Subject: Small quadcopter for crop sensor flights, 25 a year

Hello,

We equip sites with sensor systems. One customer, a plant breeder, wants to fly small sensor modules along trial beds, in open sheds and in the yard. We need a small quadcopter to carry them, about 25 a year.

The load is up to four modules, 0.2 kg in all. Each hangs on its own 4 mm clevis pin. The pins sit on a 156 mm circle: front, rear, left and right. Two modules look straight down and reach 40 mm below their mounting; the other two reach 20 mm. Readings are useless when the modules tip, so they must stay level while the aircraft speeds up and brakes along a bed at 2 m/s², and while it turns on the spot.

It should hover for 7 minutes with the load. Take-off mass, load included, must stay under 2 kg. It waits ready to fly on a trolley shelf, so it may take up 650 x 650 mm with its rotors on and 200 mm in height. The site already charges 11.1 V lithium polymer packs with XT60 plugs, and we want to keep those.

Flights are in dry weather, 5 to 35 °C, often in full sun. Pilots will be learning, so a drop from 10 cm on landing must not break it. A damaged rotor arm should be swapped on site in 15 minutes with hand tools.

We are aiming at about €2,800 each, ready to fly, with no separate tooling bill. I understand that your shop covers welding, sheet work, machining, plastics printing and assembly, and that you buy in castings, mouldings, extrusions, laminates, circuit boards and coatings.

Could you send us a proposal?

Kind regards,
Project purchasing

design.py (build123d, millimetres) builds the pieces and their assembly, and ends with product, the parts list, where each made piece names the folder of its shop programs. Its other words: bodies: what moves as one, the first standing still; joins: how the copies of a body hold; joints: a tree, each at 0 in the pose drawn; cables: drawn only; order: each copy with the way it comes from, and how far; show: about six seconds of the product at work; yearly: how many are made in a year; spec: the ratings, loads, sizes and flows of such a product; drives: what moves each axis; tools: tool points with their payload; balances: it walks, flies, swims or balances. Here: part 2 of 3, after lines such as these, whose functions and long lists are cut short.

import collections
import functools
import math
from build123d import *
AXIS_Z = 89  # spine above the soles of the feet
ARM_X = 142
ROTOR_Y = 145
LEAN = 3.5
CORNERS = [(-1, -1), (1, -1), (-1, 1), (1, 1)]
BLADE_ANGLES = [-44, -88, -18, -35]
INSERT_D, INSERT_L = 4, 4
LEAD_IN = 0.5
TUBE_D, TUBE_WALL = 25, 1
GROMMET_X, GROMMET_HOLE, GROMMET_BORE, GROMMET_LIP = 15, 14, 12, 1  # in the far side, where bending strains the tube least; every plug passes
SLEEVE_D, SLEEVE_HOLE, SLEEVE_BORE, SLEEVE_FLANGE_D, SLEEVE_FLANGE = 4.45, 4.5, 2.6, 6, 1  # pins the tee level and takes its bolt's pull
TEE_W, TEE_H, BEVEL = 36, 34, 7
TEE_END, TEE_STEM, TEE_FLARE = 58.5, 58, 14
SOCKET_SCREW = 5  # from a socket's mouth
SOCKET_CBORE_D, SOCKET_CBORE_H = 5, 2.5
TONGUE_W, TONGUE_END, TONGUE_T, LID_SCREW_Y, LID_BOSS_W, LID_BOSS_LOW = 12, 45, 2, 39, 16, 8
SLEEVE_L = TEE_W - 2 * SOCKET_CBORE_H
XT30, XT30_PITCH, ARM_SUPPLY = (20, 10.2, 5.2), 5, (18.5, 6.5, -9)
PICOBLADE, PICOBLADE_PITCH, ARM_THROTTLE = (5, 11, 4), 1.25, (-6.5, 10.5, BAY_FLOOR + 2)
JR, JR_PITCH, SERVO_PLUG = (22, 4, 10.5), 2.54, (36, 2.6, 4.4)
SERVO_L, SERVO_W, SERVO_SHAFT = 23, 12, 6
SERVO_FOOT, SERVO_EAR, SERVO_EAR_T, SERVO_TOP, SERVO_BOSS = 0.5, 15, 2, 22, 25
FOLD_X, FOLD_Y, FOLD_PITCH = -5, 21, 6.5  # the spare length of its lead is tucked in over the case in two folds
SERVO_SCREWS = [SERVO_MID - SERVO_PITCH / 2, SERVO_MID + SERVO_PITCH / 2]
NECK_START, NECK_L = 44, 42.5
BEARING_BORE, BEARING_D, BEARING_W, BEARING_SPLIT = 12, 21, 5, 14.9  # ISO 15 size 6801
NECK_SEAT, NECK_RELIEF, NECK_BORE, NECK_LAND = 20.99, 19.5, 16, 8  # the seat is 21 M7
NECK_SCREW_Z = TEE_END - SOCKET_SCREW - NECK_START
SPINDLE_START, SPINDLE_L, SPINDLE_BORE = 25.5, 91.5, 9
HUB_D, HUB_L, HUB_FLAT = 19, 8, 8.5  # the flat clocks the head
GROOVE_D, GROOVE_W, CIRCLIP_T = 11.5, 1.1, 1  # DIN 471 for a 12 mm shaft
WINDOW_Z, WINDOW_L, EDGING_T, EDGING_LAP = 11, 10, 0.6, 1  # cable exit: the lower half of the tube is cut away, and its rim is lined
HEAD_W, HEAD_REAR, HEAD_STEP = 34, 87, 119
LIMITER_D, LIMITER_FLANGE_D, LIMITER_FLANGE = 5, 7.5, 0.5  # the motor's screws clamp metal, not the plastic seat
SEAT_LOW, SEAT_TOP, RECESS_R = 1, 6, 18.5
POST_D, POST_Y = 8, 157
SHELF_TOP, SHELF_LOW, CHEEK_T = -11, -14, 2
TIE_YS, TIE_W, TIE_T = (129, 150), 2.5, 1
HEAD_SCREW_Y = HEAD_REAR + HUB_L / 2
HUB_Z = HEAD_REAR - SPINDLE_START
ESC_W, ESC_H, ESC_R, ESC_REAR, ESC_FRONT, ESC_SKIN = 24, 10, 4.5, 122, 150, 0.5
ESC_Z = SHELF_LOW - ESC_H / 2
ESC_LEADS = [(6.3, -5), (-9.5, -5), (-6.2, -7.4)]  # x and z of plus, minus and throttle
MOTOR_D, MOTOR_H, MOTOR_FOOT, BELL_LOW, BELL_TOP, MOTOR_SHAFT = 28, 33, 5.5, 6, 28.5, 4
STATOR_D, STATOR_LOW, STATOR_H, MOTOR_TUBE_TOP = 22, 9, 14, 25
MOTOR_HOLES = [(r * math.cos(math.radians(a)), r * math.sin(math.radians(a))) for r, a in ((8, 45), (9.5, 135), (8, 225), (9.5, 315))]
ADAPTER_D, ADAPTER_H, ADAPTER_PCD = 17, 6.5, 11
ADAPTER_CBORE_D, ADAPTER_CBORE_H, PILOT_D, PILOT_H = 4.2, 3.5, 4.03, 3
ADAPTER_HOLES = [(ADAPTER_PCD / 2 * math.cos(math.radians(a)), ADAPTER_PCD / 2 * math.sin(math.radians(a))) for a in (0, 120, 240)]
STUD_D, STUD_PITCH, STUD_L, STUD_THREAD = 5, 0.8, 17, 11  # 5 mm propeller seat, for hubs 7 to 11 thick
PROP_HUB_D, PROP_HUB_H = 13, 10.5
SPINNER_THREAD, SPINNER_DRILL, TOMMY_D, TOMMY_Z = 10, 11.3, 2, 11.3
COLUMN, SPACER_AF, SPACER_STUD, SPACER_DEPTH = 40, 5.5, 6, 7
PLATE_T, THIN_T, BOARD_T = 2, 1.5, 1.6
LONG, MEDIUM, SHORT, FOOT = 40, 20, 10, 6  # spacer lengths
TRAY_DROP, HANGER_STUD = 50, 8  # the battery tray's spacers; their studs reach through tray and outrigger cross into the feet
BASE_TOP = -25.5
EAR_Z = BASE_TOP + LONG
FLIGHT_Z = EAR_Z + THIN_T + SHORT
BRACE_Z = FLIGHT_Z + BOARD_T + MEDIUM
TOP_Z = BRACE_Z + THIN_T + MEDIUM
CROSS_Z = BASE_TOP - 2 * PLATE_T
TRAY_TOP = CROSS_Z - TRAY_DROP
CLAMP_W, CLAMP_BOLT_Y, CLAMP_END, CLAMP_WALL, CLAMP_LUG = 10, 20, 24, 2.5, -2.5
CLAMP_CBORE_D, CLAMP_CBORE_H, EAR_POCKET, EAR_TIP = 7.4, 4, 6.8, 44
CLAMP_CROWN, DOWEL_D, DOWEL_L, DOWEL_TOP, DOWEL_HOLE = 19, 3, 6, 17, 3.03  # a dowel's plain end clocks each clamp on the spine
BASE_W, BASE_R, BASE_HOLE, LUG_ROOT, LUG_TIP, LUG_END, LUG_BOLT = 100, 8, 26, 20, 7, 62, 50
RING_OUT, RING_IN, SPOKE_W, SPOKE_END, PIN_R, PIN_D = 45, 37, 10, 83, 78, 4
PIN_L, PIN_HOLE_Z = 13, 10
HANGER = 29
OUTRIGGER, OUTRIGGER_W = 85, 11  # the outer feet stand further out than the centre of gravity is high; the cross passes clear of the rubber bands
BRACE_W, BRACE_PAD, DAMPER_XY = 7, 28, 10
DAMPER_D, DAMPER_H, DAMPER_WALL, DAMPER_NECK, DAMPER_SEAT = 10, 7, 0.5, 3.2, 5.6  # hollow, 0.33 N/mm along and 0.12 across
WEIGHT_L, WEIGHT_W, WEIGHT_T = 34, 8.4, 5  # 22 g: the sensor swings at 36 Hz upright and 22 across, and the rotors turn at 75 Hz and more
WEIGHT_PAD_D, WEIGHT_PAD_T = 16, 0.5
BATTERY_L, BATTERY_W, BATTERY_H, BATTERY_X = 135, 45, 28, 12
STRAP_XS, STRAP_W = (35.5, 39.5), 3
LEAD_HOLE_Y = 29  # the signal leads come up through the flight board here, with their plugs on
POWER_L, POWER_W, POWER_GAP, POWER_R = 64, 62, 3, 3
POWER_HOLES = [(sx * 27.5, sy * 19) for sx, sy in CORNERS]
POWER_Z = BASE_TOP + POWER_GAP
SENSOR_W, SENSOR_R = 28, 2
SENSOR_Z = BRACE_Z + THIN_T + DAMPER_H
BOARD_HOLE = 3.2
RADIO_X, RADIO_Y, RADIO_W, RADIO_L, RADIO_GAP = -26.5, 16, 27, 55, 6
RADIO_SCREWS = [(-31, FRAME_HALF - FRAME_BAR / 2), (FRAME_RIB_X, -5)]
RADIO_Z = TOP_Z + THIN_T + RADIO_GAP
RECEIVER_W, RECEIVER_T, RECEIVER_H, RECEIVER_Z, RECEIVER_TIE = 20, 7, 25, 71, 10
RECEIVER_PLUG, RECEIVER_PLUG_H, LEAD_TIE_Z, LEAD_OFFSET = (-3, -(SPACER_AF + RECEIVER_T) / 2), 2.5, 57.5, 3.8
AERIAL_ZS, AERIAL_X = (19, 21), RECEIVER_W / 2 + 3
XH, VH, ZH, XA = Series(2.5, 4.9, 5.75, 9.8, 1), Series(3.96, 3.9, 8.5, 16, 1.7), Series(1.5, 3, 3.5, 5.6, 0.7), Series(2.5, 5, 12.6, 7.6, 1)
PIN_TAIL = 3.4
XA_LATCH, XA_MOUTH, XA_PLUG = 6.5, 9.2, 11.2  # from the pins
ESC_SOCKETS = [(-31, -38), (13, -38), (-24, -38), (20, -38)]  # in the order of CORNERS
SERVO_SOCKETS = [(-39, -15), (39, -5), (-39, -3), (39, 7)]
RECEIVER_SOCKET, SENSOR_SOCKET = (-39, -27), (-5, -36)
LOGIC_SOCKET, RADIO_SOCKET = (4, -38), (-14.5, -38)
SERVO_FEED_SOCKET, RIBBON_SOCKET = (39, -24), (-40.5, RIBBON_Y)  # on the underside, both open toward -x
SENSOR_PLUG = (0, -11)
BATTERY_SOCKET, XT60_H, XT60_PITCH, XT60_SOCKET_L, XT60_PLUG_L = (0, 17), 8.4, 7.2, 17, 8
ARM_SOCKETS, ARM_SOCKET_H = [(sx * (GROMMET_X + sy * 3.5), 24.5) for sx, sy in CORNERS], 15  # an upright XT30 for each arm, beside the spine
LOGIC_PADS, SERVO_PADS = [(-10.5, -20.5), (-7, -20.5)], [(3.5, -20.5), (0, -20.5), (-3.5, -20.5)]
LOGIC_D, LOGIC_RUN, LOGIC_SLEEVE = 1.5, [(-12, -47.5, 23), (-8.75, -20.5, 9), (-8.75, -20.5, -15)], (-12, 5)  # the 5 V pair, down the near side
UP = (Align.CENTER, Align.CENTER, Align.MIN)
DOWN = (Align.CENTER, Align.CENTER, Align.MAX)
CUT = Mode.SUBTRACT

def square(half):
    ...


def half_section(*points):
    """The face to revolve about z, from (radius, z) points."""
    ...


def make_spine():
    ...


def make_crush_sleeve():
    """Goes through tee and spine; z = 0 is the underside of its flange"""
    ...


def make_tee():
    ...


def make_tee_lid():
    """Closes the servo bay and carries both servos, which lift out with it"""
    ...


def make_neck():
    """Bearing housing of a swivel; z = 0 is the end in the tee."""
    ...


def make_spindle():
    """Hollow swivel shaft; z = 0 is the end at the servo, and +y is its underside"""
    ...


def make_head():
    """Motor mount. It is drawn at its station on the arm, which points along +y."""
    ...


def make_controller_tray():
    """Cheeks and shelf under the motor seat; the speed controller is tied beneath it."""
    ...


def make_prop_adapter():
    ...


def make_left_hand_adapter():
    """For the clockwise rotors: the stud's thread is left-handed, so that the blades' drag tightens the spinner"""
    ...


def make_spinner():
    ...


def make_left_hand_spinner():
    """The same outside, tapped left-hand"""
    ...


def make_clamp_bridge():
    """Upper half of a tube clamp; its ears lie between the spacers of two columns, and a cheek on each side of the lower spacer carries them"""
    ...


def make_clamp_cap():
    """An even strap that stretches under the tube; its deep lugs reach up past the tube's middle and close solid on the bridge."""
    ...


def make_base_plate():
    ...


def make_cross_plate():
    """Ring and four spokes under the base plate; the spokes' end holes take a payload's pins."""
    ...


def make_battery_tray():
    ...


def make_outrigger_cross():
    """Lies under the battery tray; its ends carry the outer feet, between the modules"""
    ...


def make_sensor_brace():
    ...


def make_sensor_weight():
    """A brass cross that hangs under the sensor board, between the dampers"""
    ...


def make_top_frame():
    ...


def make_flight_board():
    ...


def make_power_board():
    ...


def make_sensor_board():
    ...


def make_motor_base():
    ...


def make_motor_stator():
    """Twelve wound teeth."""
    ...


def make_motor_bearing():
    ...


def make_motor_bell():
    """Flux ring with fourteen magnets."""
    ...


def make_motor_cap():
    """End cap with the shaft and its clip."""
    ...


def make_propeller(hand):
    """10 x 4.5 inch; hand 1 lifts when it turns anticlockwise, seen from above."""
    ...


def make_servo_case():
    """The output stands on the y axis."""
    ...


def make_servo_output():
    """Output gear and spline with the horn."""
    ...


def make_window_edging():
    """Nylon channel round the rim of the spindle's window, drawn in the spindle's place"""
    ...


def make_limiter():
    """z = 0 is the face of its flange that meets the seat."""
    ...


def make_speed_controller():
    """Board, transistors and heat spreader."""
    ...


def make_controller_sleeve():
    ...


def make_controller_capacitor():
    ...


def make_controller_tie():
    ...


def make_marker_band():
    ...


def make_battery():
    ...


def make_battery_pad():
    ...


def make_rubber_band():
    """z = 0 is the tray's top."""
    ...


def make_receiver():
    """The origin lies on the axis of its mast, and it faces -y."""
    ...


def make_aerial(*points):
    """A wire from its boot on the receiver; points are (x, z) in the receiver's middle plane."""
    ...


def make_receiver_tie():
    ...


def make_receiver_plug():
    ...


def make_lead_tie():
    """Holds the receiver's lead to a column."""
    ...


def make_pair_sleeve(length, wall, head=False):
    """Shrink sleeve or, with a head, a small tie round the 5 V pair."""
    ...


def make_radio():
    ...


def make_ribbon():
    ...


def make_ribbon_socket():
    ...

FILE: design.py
def make_connector(series, pins):
    """A keyed JST header with its plug in it; the pins lie in a row along x, and their tails stand out under the board."""
    length, width, height = (pins - 1) * series.pitch + series.ends, series.width, series.height
    with BuildPart() as connector:
        Box(length, width, 0.7 * height, align=UP)
        Box(length - 1.6, width - 1.6, height, align=UP)
        with Locations((0, -width / 2, 0.3 * height)):
            with GridLocations((pins - 1) * series.pitch, 0, 2, 1):
                Box(1, 1.6, 0.4 * height, align=UP, mode=CUT)  # key slots
        with GridLocations(series.pitch, 0, pins, 1):
            Box(0.6 * series.hole, 0.6 * series.hole, PIN_TAIL, align=DOWN)
    return connector.part


def make_side_connector():
    """JST XA, side entry, hanging under the board from its three pins; the plug comes from -x and latches."""
    length = 2 * XA.pitch + XA.ends
    with BuildPart() as connector:
        with Locations((XA.width / 2 - XA_MOUTH, 0, 0)):
            Box(XA.width, length, XA.height, align=DOWN)
        with Locations((-XA_MOUTH, 0, -XA.height / 2)):
            Box(2 * (XA_PLUG - XA_MOUTH), length - 1.6, XA.height - 2.4)
        with GridLocations(0, XA.pitch, 1, 3):
            Box(0.6 * XA.hole, 0.6 * XA.hole, PIN_TAIL, align=UP)
    return connector.part


def make_plug_pair(length, width, height):
    """A keyed plug in its socket, lying along x."""
    with BuildPart() as pair:
        Box(length, width, height)
        chamfer(pair.edges().filter_by(Axis.X).group_by(Axis.Z)[-1], 1)
    return pair.part


def make_servo_plug():
    """It stands on edge in the spine's mouth, and hangs on the cores that are crimped into it from both ends."""
    with BuildPart() as pair:
        add(make_plug_pair(*JR))
        with BuildSketch(Plane.YZ):
            with GridLocations(0, JR_PITCH, 1, 3):
                Circle(0.5)
        extrude(amount=JR[0], both=True, mode=CUT)
    return pair.part


def make_arm_socket():
    """Upright XT30 with its plug in it; minus lies at the bevelled side, +y."""
    with BuildPart() as pair:
        Box(XT30[2], XT30[1], ARM_SOCKET_H, align=UP)
        chamfer(pair.edges().filter_by(Axis.Z).group_by(Axis.Y)[-1], 1.5)
    return pair.part


def make_sensor_plug():
    """JST SH, side entry; the plug comes from -y."""
    with BuildPart() as connector:
        Box(6, 4.3, 2.9, align=UP)
        with Locations((0, -2, 1.5)):
            Box(5, 2, 2)
    return connector.part


def make_xt60(length):
    """One half of the keyed battery connector, along +y."""
    with BuildPart() as housing:
        with BuildSketch(Plane.XZ) as section:
            Rectangle(15.6, XT60_H, align=(Align.CENTER, Align.MIN))
            chamfer(section.vertices().group_by(Axis.X)[0], 2.5)
        extrude(amount=-length)
    return housing.part


def make_grommet():
    """It follows the spine's wall; the spine's axis is its x axis."""
    outside, inside = TUBE_D / 2, TUBE_D / 2 - TUBE_WALL
    with BuildPart() as wall:
        Cylinder(outside, TUBE_D, rotation=(0, 90, 0))
        Cylinder(inside, TUBE_D, rotation=(0, 90, 0), mode=CUT)
        Cylinder(GROMMET_HOLE / 2, TUBE_D, align=UP, mode=CUT)
    with BuildPart() as grommet:
        Cylinder(outside + GROMMET_LIP, TUBE_D, rotation=(0, 90, 0))
        Cylinder(inside - GROMMET_LIP, TUBE_D, rotation=(0, 90, 0), mode=CUT)
        Cylinder(GROMMET_HOLE / 2 + GROMMET_LIP, TUBE_D, align=UP, mode=Mode.INTERSECT)
        Cylinder(GROMMET_BORE / 2, TUBE_D, align=UP, mode=CUT)
        add(wall.part, mode=CUT)
    return grommet.part


def make_damper():
    """A thin-walled barrel between two collars, with a barbed neck at each end; z = 0 is the brace's top."""
    neck, seat, vent, collar, top = DAMPER_NECK / 2, DAMPER_SEAT / 2, 0.8, 1, DAMPER_H + BOARD_T
    hollow = DAMPER_H - 2 * collar
    with BuildPart() as damper:
        with BuildSketch(Plane.XZ):
            with Locations((0, DAMPER_H / 2)):
                SlotOverall(DAMPER_D, hollow + 2 * DAMPER_WALL)
            Polygon((0, -THIN_T - 2), (neck - 0.5, -THIN_T - 2), (neck + 0.5, -THIN_T), (neck, -THIN_T), (neck, 0), (seat, 0), (seat, DAMPER_H), (neck, DAMPER_H),
                    (neck, top), (neck + 0.5, top), (neck - 0.5, top + 2), (0, top + 2), align=None)
            with Locations((0, DAMPER_H / 2)):
                SlotOverall(DAMPER_D - 2 * DAMPER_WALL, hollow, mode=CUT)
            split(bisect_by=Plane.YZ.offset(vent))
        revolve(axis=Axis.Z)
    return damper.part


def make_weight_pad():
    with BuildPart() as pad:
        Cylinder(WEIGHT_PAD_D / 2, WEIGHT_PAD_T, align=DOWN)
    return pad.part


def make_payload_pin():
    with BuildPart() as pin:
        Cylinder(3.2, 1.5, align=UP)
        Cylinder(PIN_D / 2, PIN_L, align=DOWN)
        chamfer(pin.edges().sort_by(Axis.Z)[0], LEAD_IN)
        with Locations((0, 0, -PIN_HOLE_Z)):
            Cylinder(0.6, 2 * PIN_D, rotation=(0, 90, 0), mode=CUT)
    return pin.part


def make_pin_clip():
    """The straight leg lies on the x axis."""
    with BuildPart() as clip:
        with BuildLine() as wire:
            FilletPolyline((-9, 0, 0), (8.5, 0, 0), (8.5, 0, -12), (4.5, -1.2, -12), (4.5, -1.4, -1), (0, -3, 0), (-4, -1.4, 0), (-8, -2.6, 0), radius=1.8)
        with BuildSketch(Plane.YZ.offset(-9)):
            Circle(0.5)
        sweep(path=wire.wire())
    return clip.part


def make_spacer(length, stud=SPACER_STUD):
    """Hexagon spacer, M3 female below and male above."""
    with BuildPart() as spacer:
        with BuildSketch():
            RegularPolygon(SPACER_AF / 2, 6, major_radius=False)
        extrude(amount=length)
        Cylinder(3 / 2, length + stud, align=UP)
        Cylinder(3 / 2, min(SPACER_DEPTH, length - 1), align=UP, mode=CUT)
    return spacer.part


def make_nut(d, flats, height, collar=0, flange=0):
    with BuildPart() as nut:
        with BuildSketch():
            RegularPolygon(flats / 2, 6, major_radius=False)
        extrude(amount=height)
        if collar:
            Cylinder(flats / 2 - 0.2, height + collar, align=UP)
        if flange:
            Cylinder(flange / 2, 0.6, align=UP)
        Hole(d / 2)
    return nut.part


def make_ring(bore, outside, height, align=UP):
    with BuildPart() as ring:
        Cylinder(outside / 2, height, align=align)
        Hole(bore / 2)
    return ring.part


def make_dowel():
    with BuildPart() as dowel:
        Cylinder(DOWEL_D / 2, DOWEL_L, align=UP)
        chamfer(dowel.edges().filter_by(GeomType.CIRCLE), 0.3)
    return dowel.part


def make_circlip():
    with BuildPart() as circlip:
        with BuildSketch():
            Circle(BEARING_SPLIT / 2 - 0.1)
            Circle(GROOVE_D / 2, mode=CUT)
            Rectangle(1.5, BEARING_D, align=(Align.CENTER, Align.MAX), mode=CUT)
        extrude(amount=CIRCLIP_T)
    return circlip.part


def make_screw(d, length, head_d, head_h, key, dome=0, flange=0):
    """Cap screw, or with dome a button or pan head; a cross recess too is drawn as a hexagon"""
    with BuildPart() as screw:
        Cylinder(head_d / 2, head_h, align=UP)
        fillet(screw.edges().sort_by(Axis.Z)[-1], dome or 0.08 * d)
        Cylinder(d / 2, length, align=DOWN)
        if flange:
            Cylinder(flange / 2, 0.6, align=UP)
        with BuildSketch(Plane.XY.offset(head_h)):
            RegularPolygon(key / 2, 6, major_radius=False)
        extrude(amount=-0.55 * head_h, mode=CUT)
    return screw.part


def make_countersunk_screw(length):
    with BuildPart() as screw:
        revolve(half_section((0, -length), (1.5, -length), (1.5, -1.86), (3.36, 0), (0, 0)), Axis.Z)
        with BuildSketch():
            RegularPolygon(1, 6, major_radius=False)
        extrude(amount=-1.3, mode=CUT)
    return screw.part


# ---------------------------------------------------------------- Places
FRAME = Location((0, 0, AXIS_Z))
TEES = [FRAME * Location((-ARM_X, 0, 0)), FRAME * Location((ARM_X, 0, 0), (0, 0, 180))]
ARMS = [FRAME * Pos(sx * ARM_X, 0, 0) * Rot(0, 0, 90 - 90 * sy) for sx, sy in CORNERS]  # +y points outward
HEADS = [arm * Rot(0, LEAN, 0) for arm in ARMS]
SERVOS = [TEES[sx > 0] * Rot(0 if sx != sy else 180, 0, 0) for sx, sy in CORNERS]
MOTORS = [head * Pos(0, ROTOR_Y, SEAT_TOP) for head in HEADS]
ROTORS = [motor * Rot(0, 0, angle) for motor, angle in zip(MOTORS, BLADE_ANGLES)]
PROPS = [rotor * Pos(0, 0, MOTOR_H + ADAPTER_H) for rotor in ROTORS]
MAST = FRAME * Location((-COLUMN, -COLUMN, 0), (0, 0, -45))
FLIGHT_TOP = FLIGHT_Z + BOARD_T
POWER_TOP = POWER_Z + BOARD_T
LUGS = [(LUG_BOLT, 0), (0, LUG_BOLT), (-LUG_BOLT, 0), (0, -LUG_BOLT)]


def outward(y):
    """Turns a round piece's z along the arm, from station y."""
    return Location((0, y, 0), (-90, 0, 0))


def level(points, z, turn=(0, 0, 0)):
    return [FRAME * Location((x, y, z), turn) for x, y in points]


def in_bay(k, x, y, z):
    """A point of a tee, on the side of station k, counted from the middle of the spine."""
    sx, sy = CORNERS[k]
    return sx * (ARM_X - x), sy * y, z


FLIP = (180, 0, 0)

if __name__ == "__main__":
    tee, tee_lid, neck, spindle, head, tray = make_tee(), make_tee_lid(), make_neck(), make_spindle(), make_head(), make_controller_tray()
    crush_sleeve, grommet, adapter, spinner = make_crush_sleeve(), make_grommet(), make_prop_adapter(), make_spinner()
    female_spacer, edging, limiter, arm_socket = make_nut(3, SPACER_AF, MEDIUM), make_window_edging(), make_limiter(), make_arm_socket()
    xt30, picoblade, jr = make_plug_pair(*XT30), make_plug_pair(*PICOBLADE), make_servo_plug()
    left_adapter, left_spinner = make_left_hand_adapter(), make_left_hand_spinner()
    servo_case, servo_output, circlip = make_servo_case(), make_servo_output(), make_circlip()
    inner_ring, outer_ring = make_ring(BEARING_BORE, BEARING_SPLIT, BEARING_W), make_ring(BEARING_SPLIT + 0.1, BEARING_D, BEARING_W)
    motor_base, motor_stator, motor_bearing, motor_bell, motor_cap = make_motor_base(), make_motor_stator(), make_motor_bearing(), make_motor_bell(), make_motor_cap()
    controller, sleeve, capacitor, tie, band = make_speed_controller(), make_controller_sleeve(), make_controller_capacitor(), make_controller_tie(), make_marker_band()
    bridge, clamp_cap, dowel, damper, rubber_band = make_clamp_bridge(), make_clamp_cap(), make_dowel(), make_damper(), make_rubber_band()
    long_spacer, medium_spacer, short_spacer, foot = make_spacer(LONG), make_spacer(MEDIUM), make_spacer(SHORT), make_nut(3, SPACER_AF, FOOT)
    hanger = make_spacer(TRAY_DROP, HANGER_STUD)
    insert, board_spacer, radio_spacer = make_ring(3, INSERT_D, INSERT_L, DOWN), make_ring(BOARD_HOLE, 6, POWER_GAP), make_spacer(RADIO_GAP)
    nut, lock_nut, spine_nut = make_nut(3, 5.5, 2.4), make_nut(3, 5.5, 2.4, 1.6), make_nut(2.5, 5, 2)
    neck_screw, head_screw, spine_bolt = [make_screw(2.5, length, 4.5, 2.5, 2) for length in (8, 12, 35)]
    motor_screw, clamp_bolt, clamp_nut = make_screw(3, 10, 5.5, 3, 2.5), make_screw(3, 20, 5.2, 1.65, 2, 1, flange=6.9), make_nut(3, 5.5, 3, 1.6, flange=7)
    lid_screw, column_screw, plate_screw, board_screw = [make_screw(3, length, 5.7, 1.65, 2, 1.4) for length in (6, 8, 10, 12)]
    adapter_screw, servo_screw = make_screw(2, 6, 3.8, 2, 1.5), make_screw(2.2, 6.5, 4.2, 1.8, 1.5, 0.8)
    tray_screw = make_countersunk_screw(8)
    radio_screw, top_screw = [make_screw(3, length, 5.6, 2.4, 2, 1.3) for length in (6, 8)]
    xh2, xh3, vh2 = make_connector(XH, 2), make_connector(XH, 3), make_connector(VH, 2)
    bearing_places = [outward(NECK_START), outward(NECK_START + NECK_L - BEARING_W)]
    battery_place = FRAME * Pos(BATTERY_X, 0, TRAY_TOP)
    pin_place = FRAME * Pos(0, -PIN_R, CROSS_Z + PLATE_T)
    edge, knee = Vector(LOGIC_RUN[0]), Vector(LOGIC_RUN[1])
    tie_place = FRAME * Plane((edge + knee) / 2, Vector(0, 0, 1).cross(edge - knee), edge - knee).location
    assembly = Compound(children=[
        FRAME * make_spine(),  # Spine-1
        *[FRAME * Location((s * GROMMET_X, 0, 0), (-90, 0, 0)) * grommet for s in (-1, 1)],  # Grommet
        *[place * tee for place in TEES],  # Tee
        *[place * Pos(TEE_STEM - SOCKET_SCREW, 0, 0) * outward(SLEEVE_L / 2) * crush_sleeve for place in TEES],  # Crush sleeve
        *[place * Pos(TEE_STEM - SOCKET_SCREW, 0, 0) * outward(SLEEVE_L / 2 + SLEEVE_FLANGE) * spine_bolt for place in TEES],  # Spine bolt
        *[place * Location((TEE_STEM - SOCKET_SCREW, SOCKET_CBORE_H - TEE_W / 2, 0), (90, 0, 0)) * spine_nut for place in TEES],  # Spine nut
        *[FRAME * Pos(in_bay(k, *ARM_SUPPLY)) * xt30 for k in range(4)],  # Arm supply plug
        *[FRAME * Pos(in_bay(k, *ARM_THROTTLE)) * picoblade for k in range(4)],  # Arm throttle plug
        *[FRAME * Pos(in_bay(k, *SERVO_PLUG)) * jr for k in range(4)],  # Servo plug
        *[place * tee_lid for place in TEES],  # Tee lid
        *[arm * Pos(0, LID_SCREW_Y, TEE_H / 2 - TONGUE_T) * insert for arm in ARMS],  # Lid insert
        *[arm * Pos(0, LID_SCREW_Y, TEE_H / 2) * lid_screw for arm in ARMS],  # Lid screw
        *[place * servo_case for place in SERVOS],  # Servo case
        *[place * servo_output for place in HEADS],  # Servo output
        *[place * Pos(x, 0, 0) * outward(SERVO_EAR + SERVO_EAR_T) * servo_screw for place in SERVOS for x in SERVO_SCREWS],  # Servo screw
        *[arm * outward(NECK_START) * neck for arm in ARMS],  # Neck
        *[arm * Location((s * (TEE_W / 2 - SOCKET_CBORE_H), TEE_END - SOCKET_SCREW, 0), (0, 90 * s, 0)) * neck_screw for arm in ARMS for s in (-1, 1)],  # Neck screw
        *[arm * place * outer_ring for arm in ARMS for place in bearing_places],  # Bearing outer ring
        *[arm * place * inner_ring for arm in HEADS for place in bearing_places],  # Bearing inner ring
        *[place * outward(SPINDLE_START) * spindle for place in HEADS],  # Spindle
        *[place * outward(NECK_START - CIRCLIP_T) * circlip for place in HEADS],  # Circlip
        *[place * outward(SPINDLE_START) * edging for place in HEADS],  # Window edging
        *[place * head for place in HEADS],  # Head
        *[place * Location((s * HEAD_W / 2, HEAD_SCREW_Y, 0), (0, 90 * s, 0)) * head_screw for place in HEADS for s in (-1, 1)],  # Head screw
        *[place * band for place in HEADS[1::2]],  # Marker band
        *[place * tray for place in HEADS],  # Controller tray
        *[place * Location((0, POST_Y, SHELF_TOP), FLIP) * insert for place in HEADS],  # Tray insert
        *[place * Location((0, POST_Y, SHELF_LOW), FLIP) * tray_screw for place in HEADS],  # Tray screw
        *[place * controller for place in HEADS],  # Speed controller
        *[place * sleeve for place in HEADS],  # Controller sleeve
        *[place * capacitor for place in HEADS],  # Controller capacitor
        *[place * Pos(0, y, 0) * tie for place in HEADS for y in TIE_YS],  # Controller tie
        *[place * motor_base for place in MOTORS],  # Motor base
        *[place * motor_stator for place in MOTORS],  # Motor stator
        *[place * Pos(0, 0, z) * motor_bearing for place in MOTORS for z in (0, MOTOR_TUBE_TOP - 4)],  # Motor bearing
        *[place * motor_bell for place in ROTORS],  # Motor bell
        *[place * motor_cap for place in ROTORS],  # Motor cap
        *[place * Pos(x, y, SEAT_LOW - SEAT_TOP) * limiter for place in MOTORS for x, y in MOTOR_HOLES],  # Limiter
        *[place * Location((x, y, SEAT_LOW - SEAT_TOP - LIMITER_FLANGE), FLIP) * motor_screw for place in MOTORS for x, y in MOTOR_HOLES],  # Motor screw
        *[place * Pos(0, 0, MOTOR_H) * adapter for place in ROTORS[::3]],  # Prop adapter
        *[place * Pos(0, 0, MOTOR_H) * left_adapter for place in ROTORS[1:3]],  # Left-hand adapter
        *[place * Pos(x, y, -ADAPTER_CBORE_H) * adapter_screw for place in PROPS for x, y in ADAPTER_HOLES],  # Adapter screw
        PROPS[0] * make_propeller(1),  # Black propeller-1
        *[place * make_propeller(-1) for place in PROPS[1:3]],  # Red pusher propeller
        PROPS[3] * make_propeller(1),  # Red propeller-1
        *[place * Pos(0, 0, PROP_HUB_H) * spinner for place in PROPS[::3]],  # Spinner
        PROPS[1] * Pos(0, 0, PROP_HUB_H) * left_spinner,  # Red left-hand spinner-1
        PROPS[2] * Pos(0, 0, PROP_HUB_H) * left_spinner,  # Left-hand spinner-1
        *[FRAME * Pos(s * COLUMN, 0, 0) * bridge for s in (-1, 1)],  # Clamp bridge
        *[FRAME * Pos(s * COLUMN, 0, 0) * clamp_cap for s in (-1, 1)],  # Clamp cap
        *[FRAME * Pos(s * COLUMN, 0, DOWEL_TOP - DOWEL_L) * dowel for s in (-1, 1)],  # Clamp dowel
        *[FRAME * Pos(sx * COLUMN, sy * CLAMP_BOLT_Y, EAR_Z + THIN_T - CLAMP_CBORE_H) * clamp_bolt for sx, sy in CORNERS],  # Clamp bolt
        *[FRAME * Location((sx * COLUMN, sy * CLAMP_BOLT_Y, CLAMP_LUG), FLIP) * clamp_nut for sx, sy in CORNERS],  # Clamp nut
        FRAME * Pos(0, 0, BASE_TOP - PLATE_T) * make_base_plate(),  # Base plate-1
        FRAME * Pos(0, 0, CROSS_Z) * make_cross_plate(),  # Cross plate-1
        *[place * plate_screw for place in level(LUGS + square(HANGER), BASE_TOP)],  # Plate screw
        *[place * lock_nut for place in level(LUGS, CROSS_Z, FLIP)],  # Lock nut
        *[place * column_screw for place in level(square(COLUMN), BASE_TOP - PLATE_T, FLIP)],  # Column screw
        *[place * top_screw for place in level(square(COLUMN)[1:], TOP_Z + THIN_T)],  # Top screw
        *[place * long_spacer for place in level(square(COLUMN), BASE_TOP)],  # Long spacer
        *[place * hanger for place in level(square(HANGER), CROSS_Z, FLIP)],  # Battery hanger
        *[place * short_spacer for place in level(square(COLUMN), EAR_Z + THIN_T)],  # Short spacer
        *[place * medium_spacer for place in level(square(COLUMN), FLIGHT_TOP) + level(square(COLUMN)[:1], BRACE_Z + THIN_T)],  # Medium spacer
        *[place * female_spacer for place in [*level(square(COLUMN)[1:], BRACE_Z + THIN_T), MAST * Pos(0, 0, TOP_Z + THIN_T)]],  # Female spacer
        *[place * foot for place in level(square(HANGER) + square(OUTRIGGER), TRAY_TOP - THIN_T - PLATE_T, FLIP)],  # Foot
        FRAME * Pos(0, 0, TRAY_TOP - THIN_T) * make_battery_tray(),  # Battery tray-1
        FRAME * Pos(0, 0, TRAY_TOP - THIN_T - PLATE_T) * make_outrigger_cross(),  # Outrigger cross-1
        *[place * lid_screw for place in level(square(OUTRIGGER), TRAY_TOP - THIN_T)],  # Outrigger screw
        battery_place * make_battery(),  # Battery-1
        battery_place * make_battery_pad(),  # Battery end pad-1
        *[FRAME * Pos(s * STRAP_XS[0], 0, TRAY_TOP) * rubber_band for s in (-1, 1)],  # Green band
        *[FRAME * Pos(s * STRAP_XS[1], 0, TRAY_TOP) * rubber_band for s in (-1, 1)],  # Red band
        pin_place * make_payload_pin(),  # Payload pin-1
        pin_place * Pos(0, 0, -PIN_HOLE_Z) * make_pin_clip(),  # Pin clip-1
        FRAME * Pos(0, 0, POWER_Z) * make_power_board(),  # Power board-1
        *[place * board_spacer for place in level(POWER_HOLES, BASE_TOP)],  # Board spacer
        *[place * board_screw for place in level(POWER_HOLES, BASE_TOP - PLATE_T, FLIP)],  # Board screw
        *[place * lock_nut for place in level(POWER_HOLES, POWER_TOP)],  # Board nut
        FRAME * Pos(*BATTERY_SOCKET, POWER_TOP) * make_xt60(XT60_SOCKET_L),  # Battery socket-1
        FRAME * Pos(*BATTERY_SOCKET, POWER_TOP) * Pos(0, XT60_SOCKET_L, 0) * make_xt60(XT60_PLUG_L),  # Battery plug-1
        *[place * arm_socket for place in level(ARM_SOCKETS, POWER_TOP)],  # Arm socket
        FRAME * Pos(knee.X, knee.Y, sum(LOGIC_SLEEVE) / 2) * make_pair_sleeve(LOGIC_SLEEVE[1] - LOGIC_SLEEVE[0], 0.4),  # Supply sleeve-1
        tie_place * make_pair_sleeve(2, 0.8, head=True),  # Supply tie-1
        FRAME * Pos(0, 0, FLIGHT_Z) * make_flight_board(),  # Flight board-1
        *[place * xh2 for place in level(ESC_SOCKETS, FLIGHT_TOP, (0, 0, 90))],  # Throttle connector
        *[place * xh3 for place in level(SERVO_SOCKETS, FLIGHT_TOP, (0, 0, 90))],  # Servo connector
        FRAME * Location((*RECEIVER_SOCKET, FLIGHT_TOP), (0, 0, -90)) * make_connector(ZH, 3),  # Receiver connector-1
        FRAME * Location((*SENSOR_SOCKET, FLIGHT_TOP), (0, 0, 90)) * make_connector(XH, 4),  # Sensor connector-1
        *[place * vh2 for place in level([LOGIC_SOCKET, RADIO_SOCKET], FLIGHT_TOP)],  # Supply connector
        FRAME * Pos(*SERVO_FEED_SOCKET, FLIGHT_Z) * make_side_connector(),  # Servo feed connector-1
        FRAME * Pos(*RIBBON_SOCKET, FLIGHT_Z) * make_ribbon_socket(),  # Ribbon socket-1
        FRAME * Pos(0, 0, BRACE_Z) * make_sensor_brace(),  # Sensor brace-1
        *[place * damper for place in level(square(DAMPER_XY), BRACE_Z + THIN_T)],  # Damper
        FRAME * Pos(0, 0, SENSOR_Z) * make_sensor_board(),  # Sensor board-1
        FRAME * Pos(*SENSOR_PLUG, SENSOR_Z + BOARD_T) * make_sensor_plug(),  # Sensor plug-1
        FRAME * Pos(0, 0, SENSOR_Z) * make_weight_pad(),  # Weight pad-1
        FRAME * Pos(0, 0, SENSOR_Z - WEIGHT_PAD_T - WEIGHT_T) * make_sensor_weight(),  # Sensor weight-1
        FRAME * Pos(0, 0, TOP_Z) * make_top_frame(),  # Top frame-1
        *[place * radio_spacer for place in level(RADIO_SCREWS, TOP_Z + THIN_T)],  # Radio spacer
        *[place * nut for place in level(RADIO_SCREWS, RADIO_Z + BOARD_T)],  # Radio nut
        *[place * radio_screw for place in level(RADIO_SCREWS, TOP_Z, FLIP)],  # Radio screw
        FRAME * Pos(RADIO_X, RADIO_Y, RADIO_Z) * make_radio(),  # Telemetry radio-1
        FRAME * make_ribbon(),  # Ribbon-1
        MAST * Pos(0, 0, RECEIVER_Z) * make_receiver(),  # Receiver-1
        MAST * Pos(0, 0, RECEIVER_Z) * make_aerial((-AERIAL_X, AERIAL_ZS[0]), (-16, AERIAL_ZS[0]), (-20, AERIAL_ZS[0] - 2), (-27, AERIAL_ZS[0] + 2)),  # Left aerial-1
        MAST * Pos(0, 0, RECEIVER_Z) * make_aerial((AERIAL_X, AERIAL_ZS[1]), (17, AERIAL_ZS[1]), (14.5, 26.5), (10, 29), (-5, 29)),  # Right aerial-1
        MAST * Pos(0, 0, RECEIVER_Z + RECEIVER_TIE) * make_receiver_tie(),  # Receiver tie-1
        MAST * Pos(*RECEIVER_PLUG, RECEIVER_Z) * make_receiver_plug(),  # Receiver plug-1
        FRAME * Pos(-COLUMN, -COLUMN, LEAD_TIE_Z) * make_lead_tie(),  # Lead tie-1
    ])

# ---------------------------------------------------------------- The product
RED, BLACK = "#d8262c plastic", "black plastic"
BROWN = "#5a3420 plastic"
SERVO_CORES = {-1: "orange plastic", 0: RED, 1: BROWN}  # by pin, along +y: pulse, 6 V, ground
THROTTLE_CORES = {-0.5: "yellow plastic", 0.5: BROWN}  # pulse, ground
STATIONS = ["rear right", "front right", "rear left", "front left"]  # the red bands mark the front, +x


def spot(place, x=0, y=0, z=0):
    return (place * Pos(x, y, z)).position


def way(place, x=0, y=0, z=0):
    return [round(v, 6) for v in spot(place, x, y, z) - place.position]


def copies(piece, *numbers):
    return [f"{piece}-{n}" for n in numbers]


def nth(piece, k, each=1):
    """The copies of a piece that belong to station k."""
    return copies(piece, *range(k * each + 1, (k + 1) * each + 1))


def put(names, direction, travel):
    return {"put": names, "from": list(direction), "travel": travel}


def lead(d, finish, *corners):
    """A cable through (body, point) corners, each rounded to three diameters."""
    points = [point for _, point in corners]
    runs = [(b - a).normalized() for a, b in zip(points, points[1:])]
    through = [(corners[0][0], points[0], runs[0])]
    for (body, corner), before, after in zip(corners[1:], runs, runs[1:]):
        back = 3.1 * d * math.tan(math.radians(before.get_angle(after)) / 2)
        through += [(body, corner - before * back, before), (body, corner + after * back, after)] if back > 0.6 else [(body, corner, before + after)]
    through.append((corners[-1][0], points[-1], runs[-1]))
    return {"d": d, "finish": finish, "through": [[body, [round(v, 2) for v in at], [round(v, 3) for v in along.normalized()]] for body, at, along in through]}


def on_frame(*points):
    return [("frame", spot(FRAME, *point)) for point in points]


def station_cables(k):
    """A head's leads lie still where they dive through the window, and twist along the spindle's bore. Past the plugs in the bay they belong to the spine's loom."""
    (sx, sy), body = CORNERS[k], f"{STATIONS[k]} head"
    on_head = lambda *points: [(body, spot(HEADS[k], *point)) for point in points]
    in_tee = lambda *points: on_frame(*[in_bay(k, *point) for point in points])
    inward, window, sleeve = -sx * sy, SPINDLE_START + WINDOW_Z, TEE_STEM - SOCKET_SCREW  # inward: which way a head's x points in its tee

    def out_of_spine(lane, at_sleeve, at_grommet):
        """From the crush sleeve to the turn toward the grommet; also gives the lane's x there."""
        x = sx * (GROMMET_X + sy * lane)
        return x, [*in_tee((sleeve + 8, lane, at_sleeve), (sleeve + 20, lane, at_grommet)), *on_frame((x, sy * lane, at_grommet))]

    def up_to(socket, pin, lane, at_sleeve, at_grommet, riser, arch):
        (x, along), end, plug = out_of_spine(lane, at_sleeve, at_grommet), (socket[0], socket[1] + pin * XH.pitch), FLIGHT_TOP + XH.height
        return [*along, *on_frame((x, LEAD_HOLE_Y + riser, at_grommet), (x, LEAD_HOLE_Y + riser, plug + arch), (*end, plug + arch), (*end, plug))]

    cables = []
    for n, angle in enumerate((50, 40, 30)):  # motor phases
        s, c = math.sin(math.radians(angle)), math.cos(math.radians(angle))
        cables.append(lead(2, BLACK, *on_head((13.5 * s, ROTOR_Y + 13.5 * c, SEAT_TOP + 2.2), (20.5 * s, ROTOR_Y + 20.5 * c, SEAT_TOP + 2.2),
                                              (10, 165 + 1.5 * n, ESC_Z + 2 - 2 * n), (9.5, ESC_FRONT, ESC_Z + 2 - 2 * n))))
    for finish, side, (x, z) in zip((RED, BLACK), (1, -1), ESC_LEADS):  # battery power
        (px, py, pz), near = ARM_SUPPLY, inward * side
        pin, lane, pad = py + near * XT30_PITCH / 2, 2.5 + near * 1.25, (ARM_SOCKETS[k][0], ARM_SOCKETS[k][1] - side * XT30_PITCH / 2)
        cables.append(lead(2.3, finish, *on_head((x, ESC_FRONT, ESC_Z - 0.5), (x, 166.5, ESC_Z - 0.5), (x, 166.5, z), (x, 133, z), (side * 1.2, 122.5, -0.5), (side * 1.2, 112, -0.5)),
                           *in_tee((near * 1.2, window + 3.3, -0.5), (near * 1.2, window - 4.4, -11.5), (near * 1.2, 24, -11.5), (near * 1.2, pin, pz), (px - XT30[0] / 2, pin, pz))))
        x, along = out_of_spine(lane, -4.8, 1.3)
        cables.append(lead(2.3, finish, *in_tee((px + XT30[0] / 2, pin, pz), (px + 12.8, pin, pz), (px + 20, lane, -4.8)), *along,
                           *on_frame((x, pad[1], 1.3), (*pad, POWER_TOP + ARM_SOCKET_H))))
    for pin, finish in THROTTLE_CORES.items():
        (x, z), (px, py, pz) = ESC_LEADS[2], ARM_THROTTLE
        n, lane = inward * pin, 1 - inward * pin
        cables.append(lead(1, finish, *on_head((x - pin, ESC_FRONT, ESC_Z), (x - pin, 165, ESC_Z), (x - pin, 165, z), (x - pin, 137, z),
                                               (-pin, 126, -1.5), (-pin, 121, 1.2), (-pin, 112, 1.2)),
                           *in_tee((-n, window + 2.4, 1.2), (-n, window - 5.3, -9.7), (-n, 28, -9.7), (px - n * PICOBLADE_PITCH, 22, -9.7), (px - n * PICOBLADE_PITCH, 18, pz),
                                   (px - n * PICOBLADE_PITCH, py + PICOBLADE[1] / 2, pz))))
        cables.append(lead(1, finish, *in_tee((px - n * PICOBLADE_PITCH, py - PICOBLADE[1] / 2, pz), (px - n * PICOBLADE_PITCH, lane, pz), (30, lane, pz), (33, lane, -3)),
                           *up_to(ESC_SOCKETS[k], pin, lane, -3, 3.1, 0.6, 7.1 - sy - pin)))
    for pin, finish in SERVO_CORES.items():  # the folds of the servo's own lead pay out, so that it is plugged in with the lid off
        (px, py, pz), n = SERVO_PLUG, sy * pin
        z, lane, over = pz + n * JR_PITCH, 1.5 + n, SERVO_W / 2 + 2 + n
        turns = (3.5 + n, FOLD_Y, py, FOLD_Y, py)
        folds = [(FOLD_X + i * FOLD_PITCH, y, over) for i, leg in enumerate(zip(turns, turns[1:])) for y in leg]
        cables.append(lead(1, finish, *in_tee((-SERVO_SHAFT, 3.5 + n, 0), (-13, 3.5 + n, 0), (-13, 3.5 + n, over), *folds, (19.5, py, over), (23.5, py, z), (px, py, z))))
        cables.append(lead(1, finish, *in_tee((px, py, z), (px + JR[0] / 2, py, z), (px + 13, py, z), (px + 16, lane, max(z, 3.1))),
                           *up_to(SERVO_SOCKETS[k], pin, lane, 3.1, 4.2, -0.6, 3.9 - 0.6 * sy)))
    return cables


def cage_cables():
    tall, low, cables = FLIGHT_TOP + VH.height, FLIGHT_TOP + XH.height, []
    for finish, s, pad in zip((RED, BLACK), (-1, 1), LOGIC_PADS):
        x, y = LOGIC_SOCKET[0] + 2 * s, LOGIC_SOCKET[1]
        run = [(px + s * LOGIC_D / 2, py, pz) for px, py, pz in LOGIC_RUN]
        cables.append(lead(LOGIC_D, finish, *on_frame((x, y, tall), (x, y, tall + 7), (-6 + s, -46.5, tall + 2), *run, (*pad, POWER_TOP))))
        x, y = RADIO_SOCKET[0] + 2 * s, RADIO_SOCKET[1]
        socket = (RADIO_X - 7 + s, RADIO_Y - RADIO_L / 2 + 1.5, RADIO_Z + BOARD_T + 1.5)
        cables.append(lead(1.2, finish, *on_frame((x, y, tall), (x, y, tall + 4), (-30 + s, -28, 54), (socket[0], -17, socket[2]), socket)))
    for finish, s in ((BLACK, -1), (RED, 1)):  # battery: minus lies at the XT60's bevelled side
        x, end = XT60_PITCH / 2 * s, TRAY_TOP + BATTERY_H / 2
        cables.append(lead(3.5, finish, *on_frame((x, BATTERY_SOCKET[1] + XT60_SOCKET_L + XT60_PLUG_L, POWER_TOP + XT60_H / 2), (x, 54 - 2 * s, POWER_TOP + XT60_H / 2),
                                                  (27 - 2 * s, 61 - 2 * s, -20), (38 - 2 * s, 52 - 2 * s, -48), (56 - 2 * s, 33 - s, end), (56 - 2 * s, BATTERY_W / 2, end))))
    for finish, n, pad in zip((RED, BLACK, BLACK), (1, 0, -1), SERVO_PADS):  # servo feed: 6 V, ground, battery voltage
        x, y, z = SERVO_FEED_SOCKET[0] - XA_PLUG, SERVO_FEED_SOCKET[1] + XA.pitch * n, FLIGHT_Z - XA.height / 2
        cables.append(lead(1.5, finish, *on_frame((x, y, z), (x - 10, y, z), (-3 + 1.7 * n, -17 + n, 10), (-3 + 1.7 * n, -15, -9), (*pad, POWER_TOP))))
    z = SENSOR_Z + BOARD_T + 1.5
    for finish, n in zip((RED, BLACK, "green plastic", "white plastic"), (-1.5, -0.5, 0.5, 1.5)):  # sensor board: 3.3 V, ground, clock, data
        x, y = SENSOR_SOCKET[0], SENSOR_SOCKET[1] + XH.pitch * n
        cables.append(lead(0.8, finish, *on_frame((n, -SENSOR_W / 2, z), (n, -SENSOR_W / 2 - 4, z), (x, y, low + 4), (x, y, low))))
    for finish, n in zip(("grey plastic", BLACK, "orange plastic"), (-1, 0, 1)):  # receiver: data, ground, 3.3 V
        x, y = RECEIVER_SOCKET[0], RECEIVER_SOCKET[1] + ZH.pitch * n
        plug = [("frame", spot(MAST, RECEIVER_PLUG[0] - n, RECEIVER_PLUG[1], RECEIVER_Z - RECEIVER_PLUG_H - drop)) for drop in (0, 2)]
        tied = [(-COLUMN - LEAD_OFFSET, n - COLUMN, LEAD_TIE_Z + rise) for rise in (4, -4)]
        cables.append(lead(1, finish, *plug, *on_frame(*tied, (-46.5, -33 + n, low + 3), (x, y, low + 3), (x, y, FLIGHT_TOP + ZH.height))))
    return cables


def thread(male, d, pitch, start, end):
    return {"male": male, "d": d, "pitch": pitch, "from": list(start), "to": list(end)}


def side_threads(z, inner, outer):
    return [thread(False, 2.5, 0.45, (s * outer, 0, z), (s * inner, 0, z)) for s in (-1, 1)]


def spacer(length, grams, finish="black plastic"):
    return {"bought": f"hexagon spacer M3x{length} male-female", "material": "PA6", "finish": finish, "grams": grams,
            "threads": [thread(False, 3, 0.5, (0, 0, 0), (0, 0, min(SPACER_DEPTH, length - 1))), thread(True, 3, 0.5, (0, 0, length), (0, 0, length + SPACER_STUD))]}


def made(folder, material, finish, **more):
    return {"folder": folder, "material": material, "finish": finish, **more}


def bought(name, material, finish, grams, **more):
    return {"bought": name, "material": material, "finish": finish, "grams": grams, **more}


ALUMINIUM, STRONG_SHEET, LAMINATE = "aluminium 6061-T6", "aluminium 7075-T6", "phenolic laminate"
BRASS = "brass C260"
MOTOR = "brushless outrunner motor 2214, 900 rpm/V, 11.1 V, 110 W continuous, 170 W peak"
SERVO = "digital micro servo, metal gears 300:1, 6 V 0.7 A, 0.26 N m"
CONTROLLER = "brushless speed controller 30 A, 11.1 V, with low-voltage cut-off"
BATTERY = "lithium polymer battery 3S 11.1 V 4500 mAh 30 C"  # a bare flight pack, charged off the craft; its balance lead is left off
RECEIVER = "2.4 GHz satellite receiver 3.3 V"  # its JST ZH lead has the DSM satellites' standard pin-out: 1 is 3.3 V, 2 ground, 3 data
XT60 = "XT60 connector pair 60 A"
STUD_THREADS = [thread(True, STUD_D, STUD_PITCH, (0, 0, ADAPTER_H + STUD_L), (0, 0, ADAPTER_H + STUD_L - STUD_THREAD))]
SPINNER_THREADS = [thread(False, STUD_D, STUD_PITCH, (0, 0, 0), (0, 0, SPINNER_THREAD))]
PROPELLERS = ["Black propeller-1", "Red pusher propeller-1", "Red pusher propeller-2", "Red propeller-1"]
ADAPTERS = ["Prop adapter-1", "Left-hand adapter-1", "Left-hand adapter-2", "Prop adapter-2"]
SPINNERS = ["Spinner-1", "Red left-hand spinner-1", "Left-hand spinner-1", "Spinner-2"]
BANDS = {1: ["Marker band-1"], 3: ["Marker band-2"]}
FOUR = (1, 2, 3, 4)
TOP_SOCKETS = [*copies("Throttle connector", *FOUR), *copies("Servo connector", *FOUR), *copies("Supply connector", 1, 2), "Receiver connector-1", "Sensor connector-1"]
UNDER_SOCKETS, POWER_SOCKETS = ["Servo feed connector-1", "Ribbon socket-1"], ["Battery socket-1", *copies("Arm socket", *FOUR)]
ABOVE, BELOW = (0, 0, 1), (0, 0, -1)

pieces = {
    "Spine": made("spine", ALUMINIUM, "black anodised"),
    "Crush sleeve": made("crush_sleeve", ALUMINIUM, "aluminium"),
    "Tee": made("tee", "ASA", "black plastic"),
    "Tee lid": made("tee_lid", "ASA", "black plastic"),
    "Neck": made("neck", ALUMINIUM, "black anodised", threads=side_threads(NECK_SCREW_Z, NECK_BORE / 2, TUBE_D / 2)),
    "Spindle": made("spindle", ALUMINIUM, "aluminium", threads=side_threads(HUB_Z + HUB_L / 2, SPINDLE_BORE / 2, HUB_D / 2)),
    "Head": made("head", "ASA", "black plastic"),
    "Controller tray": made("controller_tray", "ASA", "black plastic"),
    "Prop adapter": made("prop_adapter", ALUMINIUM, "black anodised", threads=STUD_THREADS),
    "Left-hand adapter": made("left_hand_adapter", ALUMINIUM, "black anodised", threads=STUD_THREADS),
    "Spinner": made("spinner", ALUMINIUM, "black anodised", threads=SPINNER_THREADS),
    "Left-hand spinner": made("left_hand_spinner", ALUMINIUM, "black anodised", threads=SPINNER_THREADS),
    "Red left-hand spinner": made("left_hand_spinner", ALUMINIUM, "#f0401c anodised", threads=SPINNER_THREADS),
    "Clamp bridge": made("clamp_bridge", "ASA", "black plastic"),
    "Clamp cap": made("clamp_cap", "ASA", "black plastic"),
    "Base plate": made("base_plate", LAMINATE, "black plastic"),
    "Cross plate": made("cross_plate", STRONG_SHEET, "black anodised"),
    "Battery tray": made("battery_tray", LAMINATE, "black plastic"),
    "Outrigger cross": made("outrigger_cross", STRONG_SHEET, "black anodised"),
    "Sensor brace": made("sensor_brace", STRONG_SHEET, "black anodised"),
    "Sensor weight": made("sensor_weight", BRASS, "black paint"),
    "Top frame": made("top_frame", STRONG_SHEET, "black anodised"),
    "Flight board": made("flight_board", "FR4", "black plastic"),
    "Power board": made("power_board", "FR4", "black plastic"),
    "Sensor board": made("sensor_board", "FR4", "#1f7f80 plastic"),
    "Motor base": bought(MOTOR, ALUMINIUM, "aluminium", 7.5, threads=[thread(False, 3, 0.5, (x, y, 0), (x, y, MOTOR_FOOT)) for x, y in MOTOR_HOLES]),
    "Motor stator": bought(MOTOR, "copper", "copper", 22),
    "Motor bearing": bought(MOTOR, "bearing steel 100Cr6", "steel", 1),
    "Motor bell": bought(MOTOR, "mild steel S235", "#2a2d33 paint", 18),
    "Motor cap": bought(MOTOR, ALUMINIUM, "aluminium", 8, threads=[thread(False, 2, 0.4, (x, y, MOTOR_H), (x, y, BELL_TOP)) for x, y in ADAPTER_HOLES]),
    "Black propeller": bought("propeller 10 x 4.5 inch", "PA6-GF30", "black plastic", 8),
    "Red propeller": bought("propeller 10 x 4.5 inch, red", "PA6-GF30", "#ff4a26 plastic", 8),
    "Red pusher propeller": bought("pusher propeller 10 x 4.5 inch, red", "PA6-GF30", "#ff4a26 plastic", 8),
    "Servo case": bought(SERVO, "ABS", "#30343c plastic", 13.5),
    "Servo output": bought(SERVO, ALUMINIUM, "aluminium", 1.5),
    "Speed controller": bought(CONTROLLER, ALUMINIUM, "aluminium", 16),
    "Controller sleeve": bought(CONTROLLER, "PVC", "clear", 1.5),
    "Controller capacitor": bought(CONTROLLER, ALUMINIUM, "aluminium", 1.5),
    "Controller tie": bought("cable tie 2.5 x 140", "PA6", "black plastic", 0.3, flexible=True),
    "Receiver tie": bought("cable tie 2.5 x 100", "PA6", "black plastic", 0.3, flexible=True),
    "Lead tie": bought("cable tie 2.5 x 60", "PA6", "black plastic", 0.2, flexible=True),
    "Supply tie": bought("cable tie 2 x 60", "PA6", "black plastic", 0.1, flexible=True),
    "Supply sleeve": bought("shrink sleeve 4.8", "PVC", "black plastic", 0.1, flexible=True),
    "Window edging": bought("adhesive-lined grommet strip for 1.5 mm walls", "PA6", "white plastic", 0.2, flexible=True),
    "Limiter": bought("knurled compression limiter M3 x 5 with flange", ALUMINIUM, "aluminium", 0.2),  # drawn without its knurl
    "Clamp dowel": bought("half-knurled pin 3 x 6 for plastics", "stainless steel 304", "stainless steel", 0.3),  # likewise
    "Marker band": bought("red marking tape 15 wide", "PVC", "#c8323a plastic", 0.5, flexible=True),
    "Bearing outer ring": {"bought": "BEARING 6801"},
    "Bearing inner ring": {"bought": "BEARING 6801"},
    "Circlip": bought("circlip DIN 471 12 x 1", "spring steel", "blackened steel", 0.5, flexible=True),
    "Grommet": bought("grommet 12 x 14 for 1 mm walls", "rubber EPDM", "black rubber", 0.3),
    "Damper": bought("hollow damper ball 10 x 7, 30 Shore A", "silicone", "#2a5fb0 rubber", 0.2),
    "Weight pad": bought("double-sided adhesive pad 16 x 0.5", "foam", "grey plastic", 0.1),
    "Battery": bought(BATTERY, "PVC", "#2c3383 plastic", 347),
    "Battery end pad": bought(BATTERY, "foam", "#e8dcd2 plastic", 1),
    "Green band": bought("rubber band 3 x 1.2, green", "rubber NR", "#58b04a rubber", 0.5),
    "Red band": bought("rubber band 3 x 1.2, red", "rubber NR", "#d8483c rubber", 0.5),
    "Payload pin": bought("clevis pin ISO 2341 B 4 x 13", "stainless steel 304", "stainless steel", 1.6),
    "Pin clip": bought("R-clip 1 mm", "stainless spring steel 301", "stainless steel", 0.3, flexible=True),
    "Long spacer": spacer(LONG, 1.2),
    "Battery hanger": bought(f"aluminium hexagon spacer M3x{TRAY_DROP} male-female, {HANGER_STUD} mm stud", ALUMINIUM, "black anodised", 3.6,
                             threads=[thread(False, 3, 0.5, (0, 0, 0), (0, 0, SPACER_DEPTH)), thread(True, 3, 0.5, (0, 0, TRAY_DROP), (0, 0, TRAY_DROP + HANGER_STUD))]),
    "Medium spacer": spacer(MEDIUM, 0.6),
    "Short spacer": spacer(SHORT, 0.3),
    "Foot": bought(f"hexagon spacer M3x{FOOT} female", "PA6", "black plastic", 0.2, threads=[thread(False, 3, 0.5, (0, 0, 0), (0, 0, FOOT))]),
    "Female spacer": bought(f"hexagon spacer M3x{MEDIUM} female", "PA6", "black plastic", 0.5, threads=[thread(False, 3, 0.5, (0, 0, 0), (0, 0, MEDIUM))]),
    "Board spacer": bought(f"spacer sleeve 3.2 x 6 x {POWER_GAP}", "PA6", "black plastic", 0.1),
    "Radio spacer": spacer(RADIO_GAP, 0.2, "white plastic"),
    "Battery socket": bought(XT60, "PA6", "yellow plastic", 4),
    "Battery plug": bought(XT60, "PA6", "yellow plastic", 3.5),
    "Arm socket": bought("XT30 upright board socket and plug 15 A, 30 A peak", "PA6", "yellow plastic", 1.8),
    "Arm supply plug": bought("XT30 connector pair 15 A, 30 A peak", "PA6", "yellow plastic", 2),
    "Arm throttle plug": bought("PicoBlade wire-to-wire connector pair, 2 pins", "PA6", "white plastic", 0.2),
    "Servo plug": bought("JR servo connector pair, 3 pins", "PA6", "black plastic", 0.9),
    "Throttle connector": bought("JST XH header and plug, 2 pins", "PA6", "white plastic", 0.4),
    "Servo connector": bought("JST XH header and plug, 3 pins", "PA6", "white plastic", 0.6),
    "Receiver connector": bought("JST ZH header and plug, 3 pins", "PA6", "white plastic", 0.2),
    "Sensor connector": bought("JST XH header and plug, 4 pins", "PA6", "white plastic", 0.7),
    "Supply connector": bought("JST VH header and plug, 2 pins", "PA6", "white plastic", 1.2),
    "Servo feed connector": bought("JST XA side-entry header and plug, 3 pins", "PA6", "white plastic", 0.9),
    "Sensor plug": bought("JST SH side-entry header and plug, 4 pins", "PA6", "white plastic", 0.2),
    "Ribbon socket": bought("flat cable socket, 12 pins at 1.0", "PA6", "#e6dfcf plastic", 0.4),
    "Ribbon": bought("flat flexible cable, 12 cores at 1.0", "PET", "white plastic", 0.8, flexible=True),
    "Telemetry radio": bought("telemetry radio module 5 V 1 W", "FR4", "#1f8a4c plastic", 10),
    "Receiver": bought(RECEIVER, "ABS", "black plastic", 3.5),
    "Receiver plug": bought(RECEIVER, "PA6", "white plastic", 0.1),
    "Left aerial": bought(RECEIVER, "PVC", "white plastic", 0.1),
    "Right aerial": bought(RECEIVER, "PVC", "white plastic", 0.1),
    # Tightened to 0.25 N m, their flanges bear on the plastic with 14 MPa
    "Clamp bolt": bought("flanged button head screw ISO 7380-2 M3x20", "stainless steel 304", "stainless steel", 1.2, threads=[thread(True, 3, 0.5, (0, 0, -20), (0, 0, 0))]),
    "Clamp nut": bought("flanged nylon-insert nut M3", "stainless steel 304", "stainless steel", 0.6, threads=[thread(False, 3, 0.5, (0, 0, 0), (0, 0, 4.6))]),
    "Radio screw": {"bought": "ISO7045 M3x6", "material": "PA6", "finish": "white plastic"},
    "Radio nut": {"bought": "ISO4032 M3", "material": "PA6", "finish": "white plastic"},
    **{name: {"bought": size, "finish": "brass" if "INSERT" in size else "stainless steel"} for name, size in {
        "Spine bolt": "ISO4762 M2.5x35", "Spine nut": "ISO4032 M2.5", "Neck screw": "ISO4762 M2.5x8", "Head screw": "ISO4762 M2.5x12",
        "Lid insert": "INSERT M3x4", "Tray insert": "INSERT M3x4", "Lid screw": "ISO7380 M3x6", "Outrigger screw": "ISO7380 M3x6", "Tray screw": "ISO10642 M3x8",
        "Servo screw": "TAPPING 2.2x6.5", "Motor screw": "ISO4762 M3x10", "Adapter screw": "ISO4762 M2x6",
        "Board nut": "ISO10511 M3", "Lock nut": "ISO10511 M3", "Plate screw": "ISO7380 M3x10",
        "Board screw": "ISO7380 M3x12", "Column screw": "ISO7380 M3x8", "Top screw": "ISO7045 M3x8"}.items()},
}

bodies, joints, drives, cables = {"frame": ["Spine-1"]}, [], [], cage_cables()
# Screws in metal and the spine's nuts get a threadlocker that is safe on ASA; it isn't listed as a join
joins = [*[[name, "Spine-1", "glue"] for name in copies("Tee", 1, 2)],  # epoxy
         *[[f"Crush sleeve-{n}", f"Tee-{n}", "glue"] for n in (1, 2)],
         *[[f"Clamp dowel-{n}", f"Clamp bridge-{n}", "press"] for n in (1, 2)], ["Battery end pad-1", "Battery-1", "glue"],
         *[[name, "Spine-1", "snap"] for name in copies("Grommet", 1, 2)], *[["Weight pad-1", other, "glue"] for other in ("Sensor board-1", "Sensor weight-1")],
         *[[name, other, "tie"] for name in copies("Green band", 1, 2) + copies("Red band", 1, 2) for other in ("Battery-1", "Battery tray-1")],
         *[[name, other, "snap"] for name in copies("Damper", *FOUR) for other in ("Sensor brace-1", "Sensor board-1")],
         *[[name, "Flight board-1", "solder"] for name in TOP_SOCKETS + UNDER_SOCKETS], *[[name, "Power board-1", "solder"] for name in POWER_SOCKETS],
         ["Sensor plug-1", "Sensor board-1", "solder"],
         ["Ribbon-1", "Ribbon socket-1", "press"], ["Ribbon-1", "Telemetry radio-1", "press"],
         ["Receiver tie-1", "Receiver-1", "tie"], ["Receiver tie-1", "Female spacer-4", "tie"], ["Lead tie-1", "Medium spacer-5", "tie"],
         ["Payload pin-1", "Cross plate-1", "rests"], ["Pin clip-1", "Payload pin-1", "snap"]]

# The loom is made up with its plugs on. Its leads go in at the grommets and out at the spine's open ends, and their sockets are then stuck down in the open tees.
order = [put(["Spine-1"], ABOVE, 30), put(copies("Grommet", 1, 2), (0, 1, 0), 10)]

for j, place in enumerate(TEES):
    order += [put(nth("Tee", j), way(place, x=-1), 40),
              put(copies("Lid insert", j + 1, j + 3), ABOVE, 10),
              put(nth("Crush sleeve", j), way(place, y=1), 40),
              put(nth("Spine nut", j), way(place, y=-1), 10),
              put(nth("Spine bolt", j), way(place, y=1), 45)]

order += [  # the cage, from the clamps outward
    *[step for j in (0, 1) for step in ({"group": f"bridge {j + 1}", "steps": [put(nth("Clamp bridge", j), ABOVE, 20), put(nth("Clamp dowel", j), BELOW, 20)]},
                                        put([f"@bridge {j + 1}"], ABOVE, 25))],
    put(copies("Clamp cap", 1, 2), BELOW, 25),
    put(copies("Clamp bolt", *FOUR), ABOVE, 30), put(copies("Clamp nut", *FOUR), BELOW, 12),
    put(copies("Long spacer", *FOUR), BELOW, 12), put(copies("Short spacer", *FOUR), ABOVE, 12),
    {"group": "base", "steps": [
        put(["Base plate-1"], ABOVE, 10), put(["Cross plate-1"], BELOW, 10), put(copies("Plate screw", *range(1, 9)), ABOVE, 15),
        put(copies("Lock nut", *FOUR), BELOW, 12), put(copies("Board screw", *FOUR), BELOW, 15), put(copies("Board spacer", *FOUR), ABOVE, 12),
        put(copies("Battery hanger", *FOUR), BELOW, 12),
        {"group": "power", "steps": [put(["Power board-1"], ABOVE, 10), put(POWER_SOCKETS, ABOVE, 15)]},
        put(["@power"], ABOVE, 15), put(copies("Board nut", *FOUR), ABOVE, 10)]},
    put(["@base"], BELOW, 30), put(copies("Column screw", *FOUR), BELOW, 15),
    {"group": "flight controller", "steps": [
        put(["Flight board-1"], ABOVE, 10), put(TOP_SOCKETS, ABOVE, 20), put(UNDER_SOCKETS, BELOW, 12)]},
    put(["@flight controller"], ABOVE, 25), put(copies("Medium spacer", *FOUR), ABOVE, 20),
    {"group": "sensor", "steps": [
        put(["Sensor brace-1"], ABOVE, 10), put(copies("Damper", *FOUR), ABOVE, 10),
        {"group": "weighted board", "steps": [put(["Sensor board-1"], ABOVE, 10), put(["Sensor plug-1"], ABOVE, 10),
                                              put(["Weight pad-1"], BELOW, 10), put(["Sensor weight-1"], BELOW, 10)]},
        put(["@weighted board"], ABOVE, 15)]},
    put(["@sensor"], ABOVE, 20), put(["Medium spacer-5", *copies("Female spacer", 1, 2, 3)], ABOVE, 20),
    {"group": "top", "steps": [put(["Top frame-1"], ABOVE, 15), put(copies("Radio spacer", 1, 2), ABOVE, 15), put(copies("Radio screw", 1, 2), BELOW, 12)]},
    put(["@top"], ABOVE, 15), put(copies("Top screw", 1, 2, 3), ABOVE, 12), put(["Female spacer-4"], ABOVE, 12),
    put(["Telemetry radio-1"], ABOVE, 15), put(copies("Radio nut", 1, 2), ABOVE, 10),
    {"put": ["Ribbon-1"], "in_place": "threaded"}, {"put": ["Supply sleeve-1"], "in_place": "threaded"}, {"put": ["Supply tie-1"], "in_place": "tied"},
    put(["Receiver-1", "Receiver plug-1", "Left aerial-1", "Right aerial-1"], way(MAST, y=-1), 25), {"put": ["Receiver tie-1", "Lead tie-1"], "in_place": "tied"}]
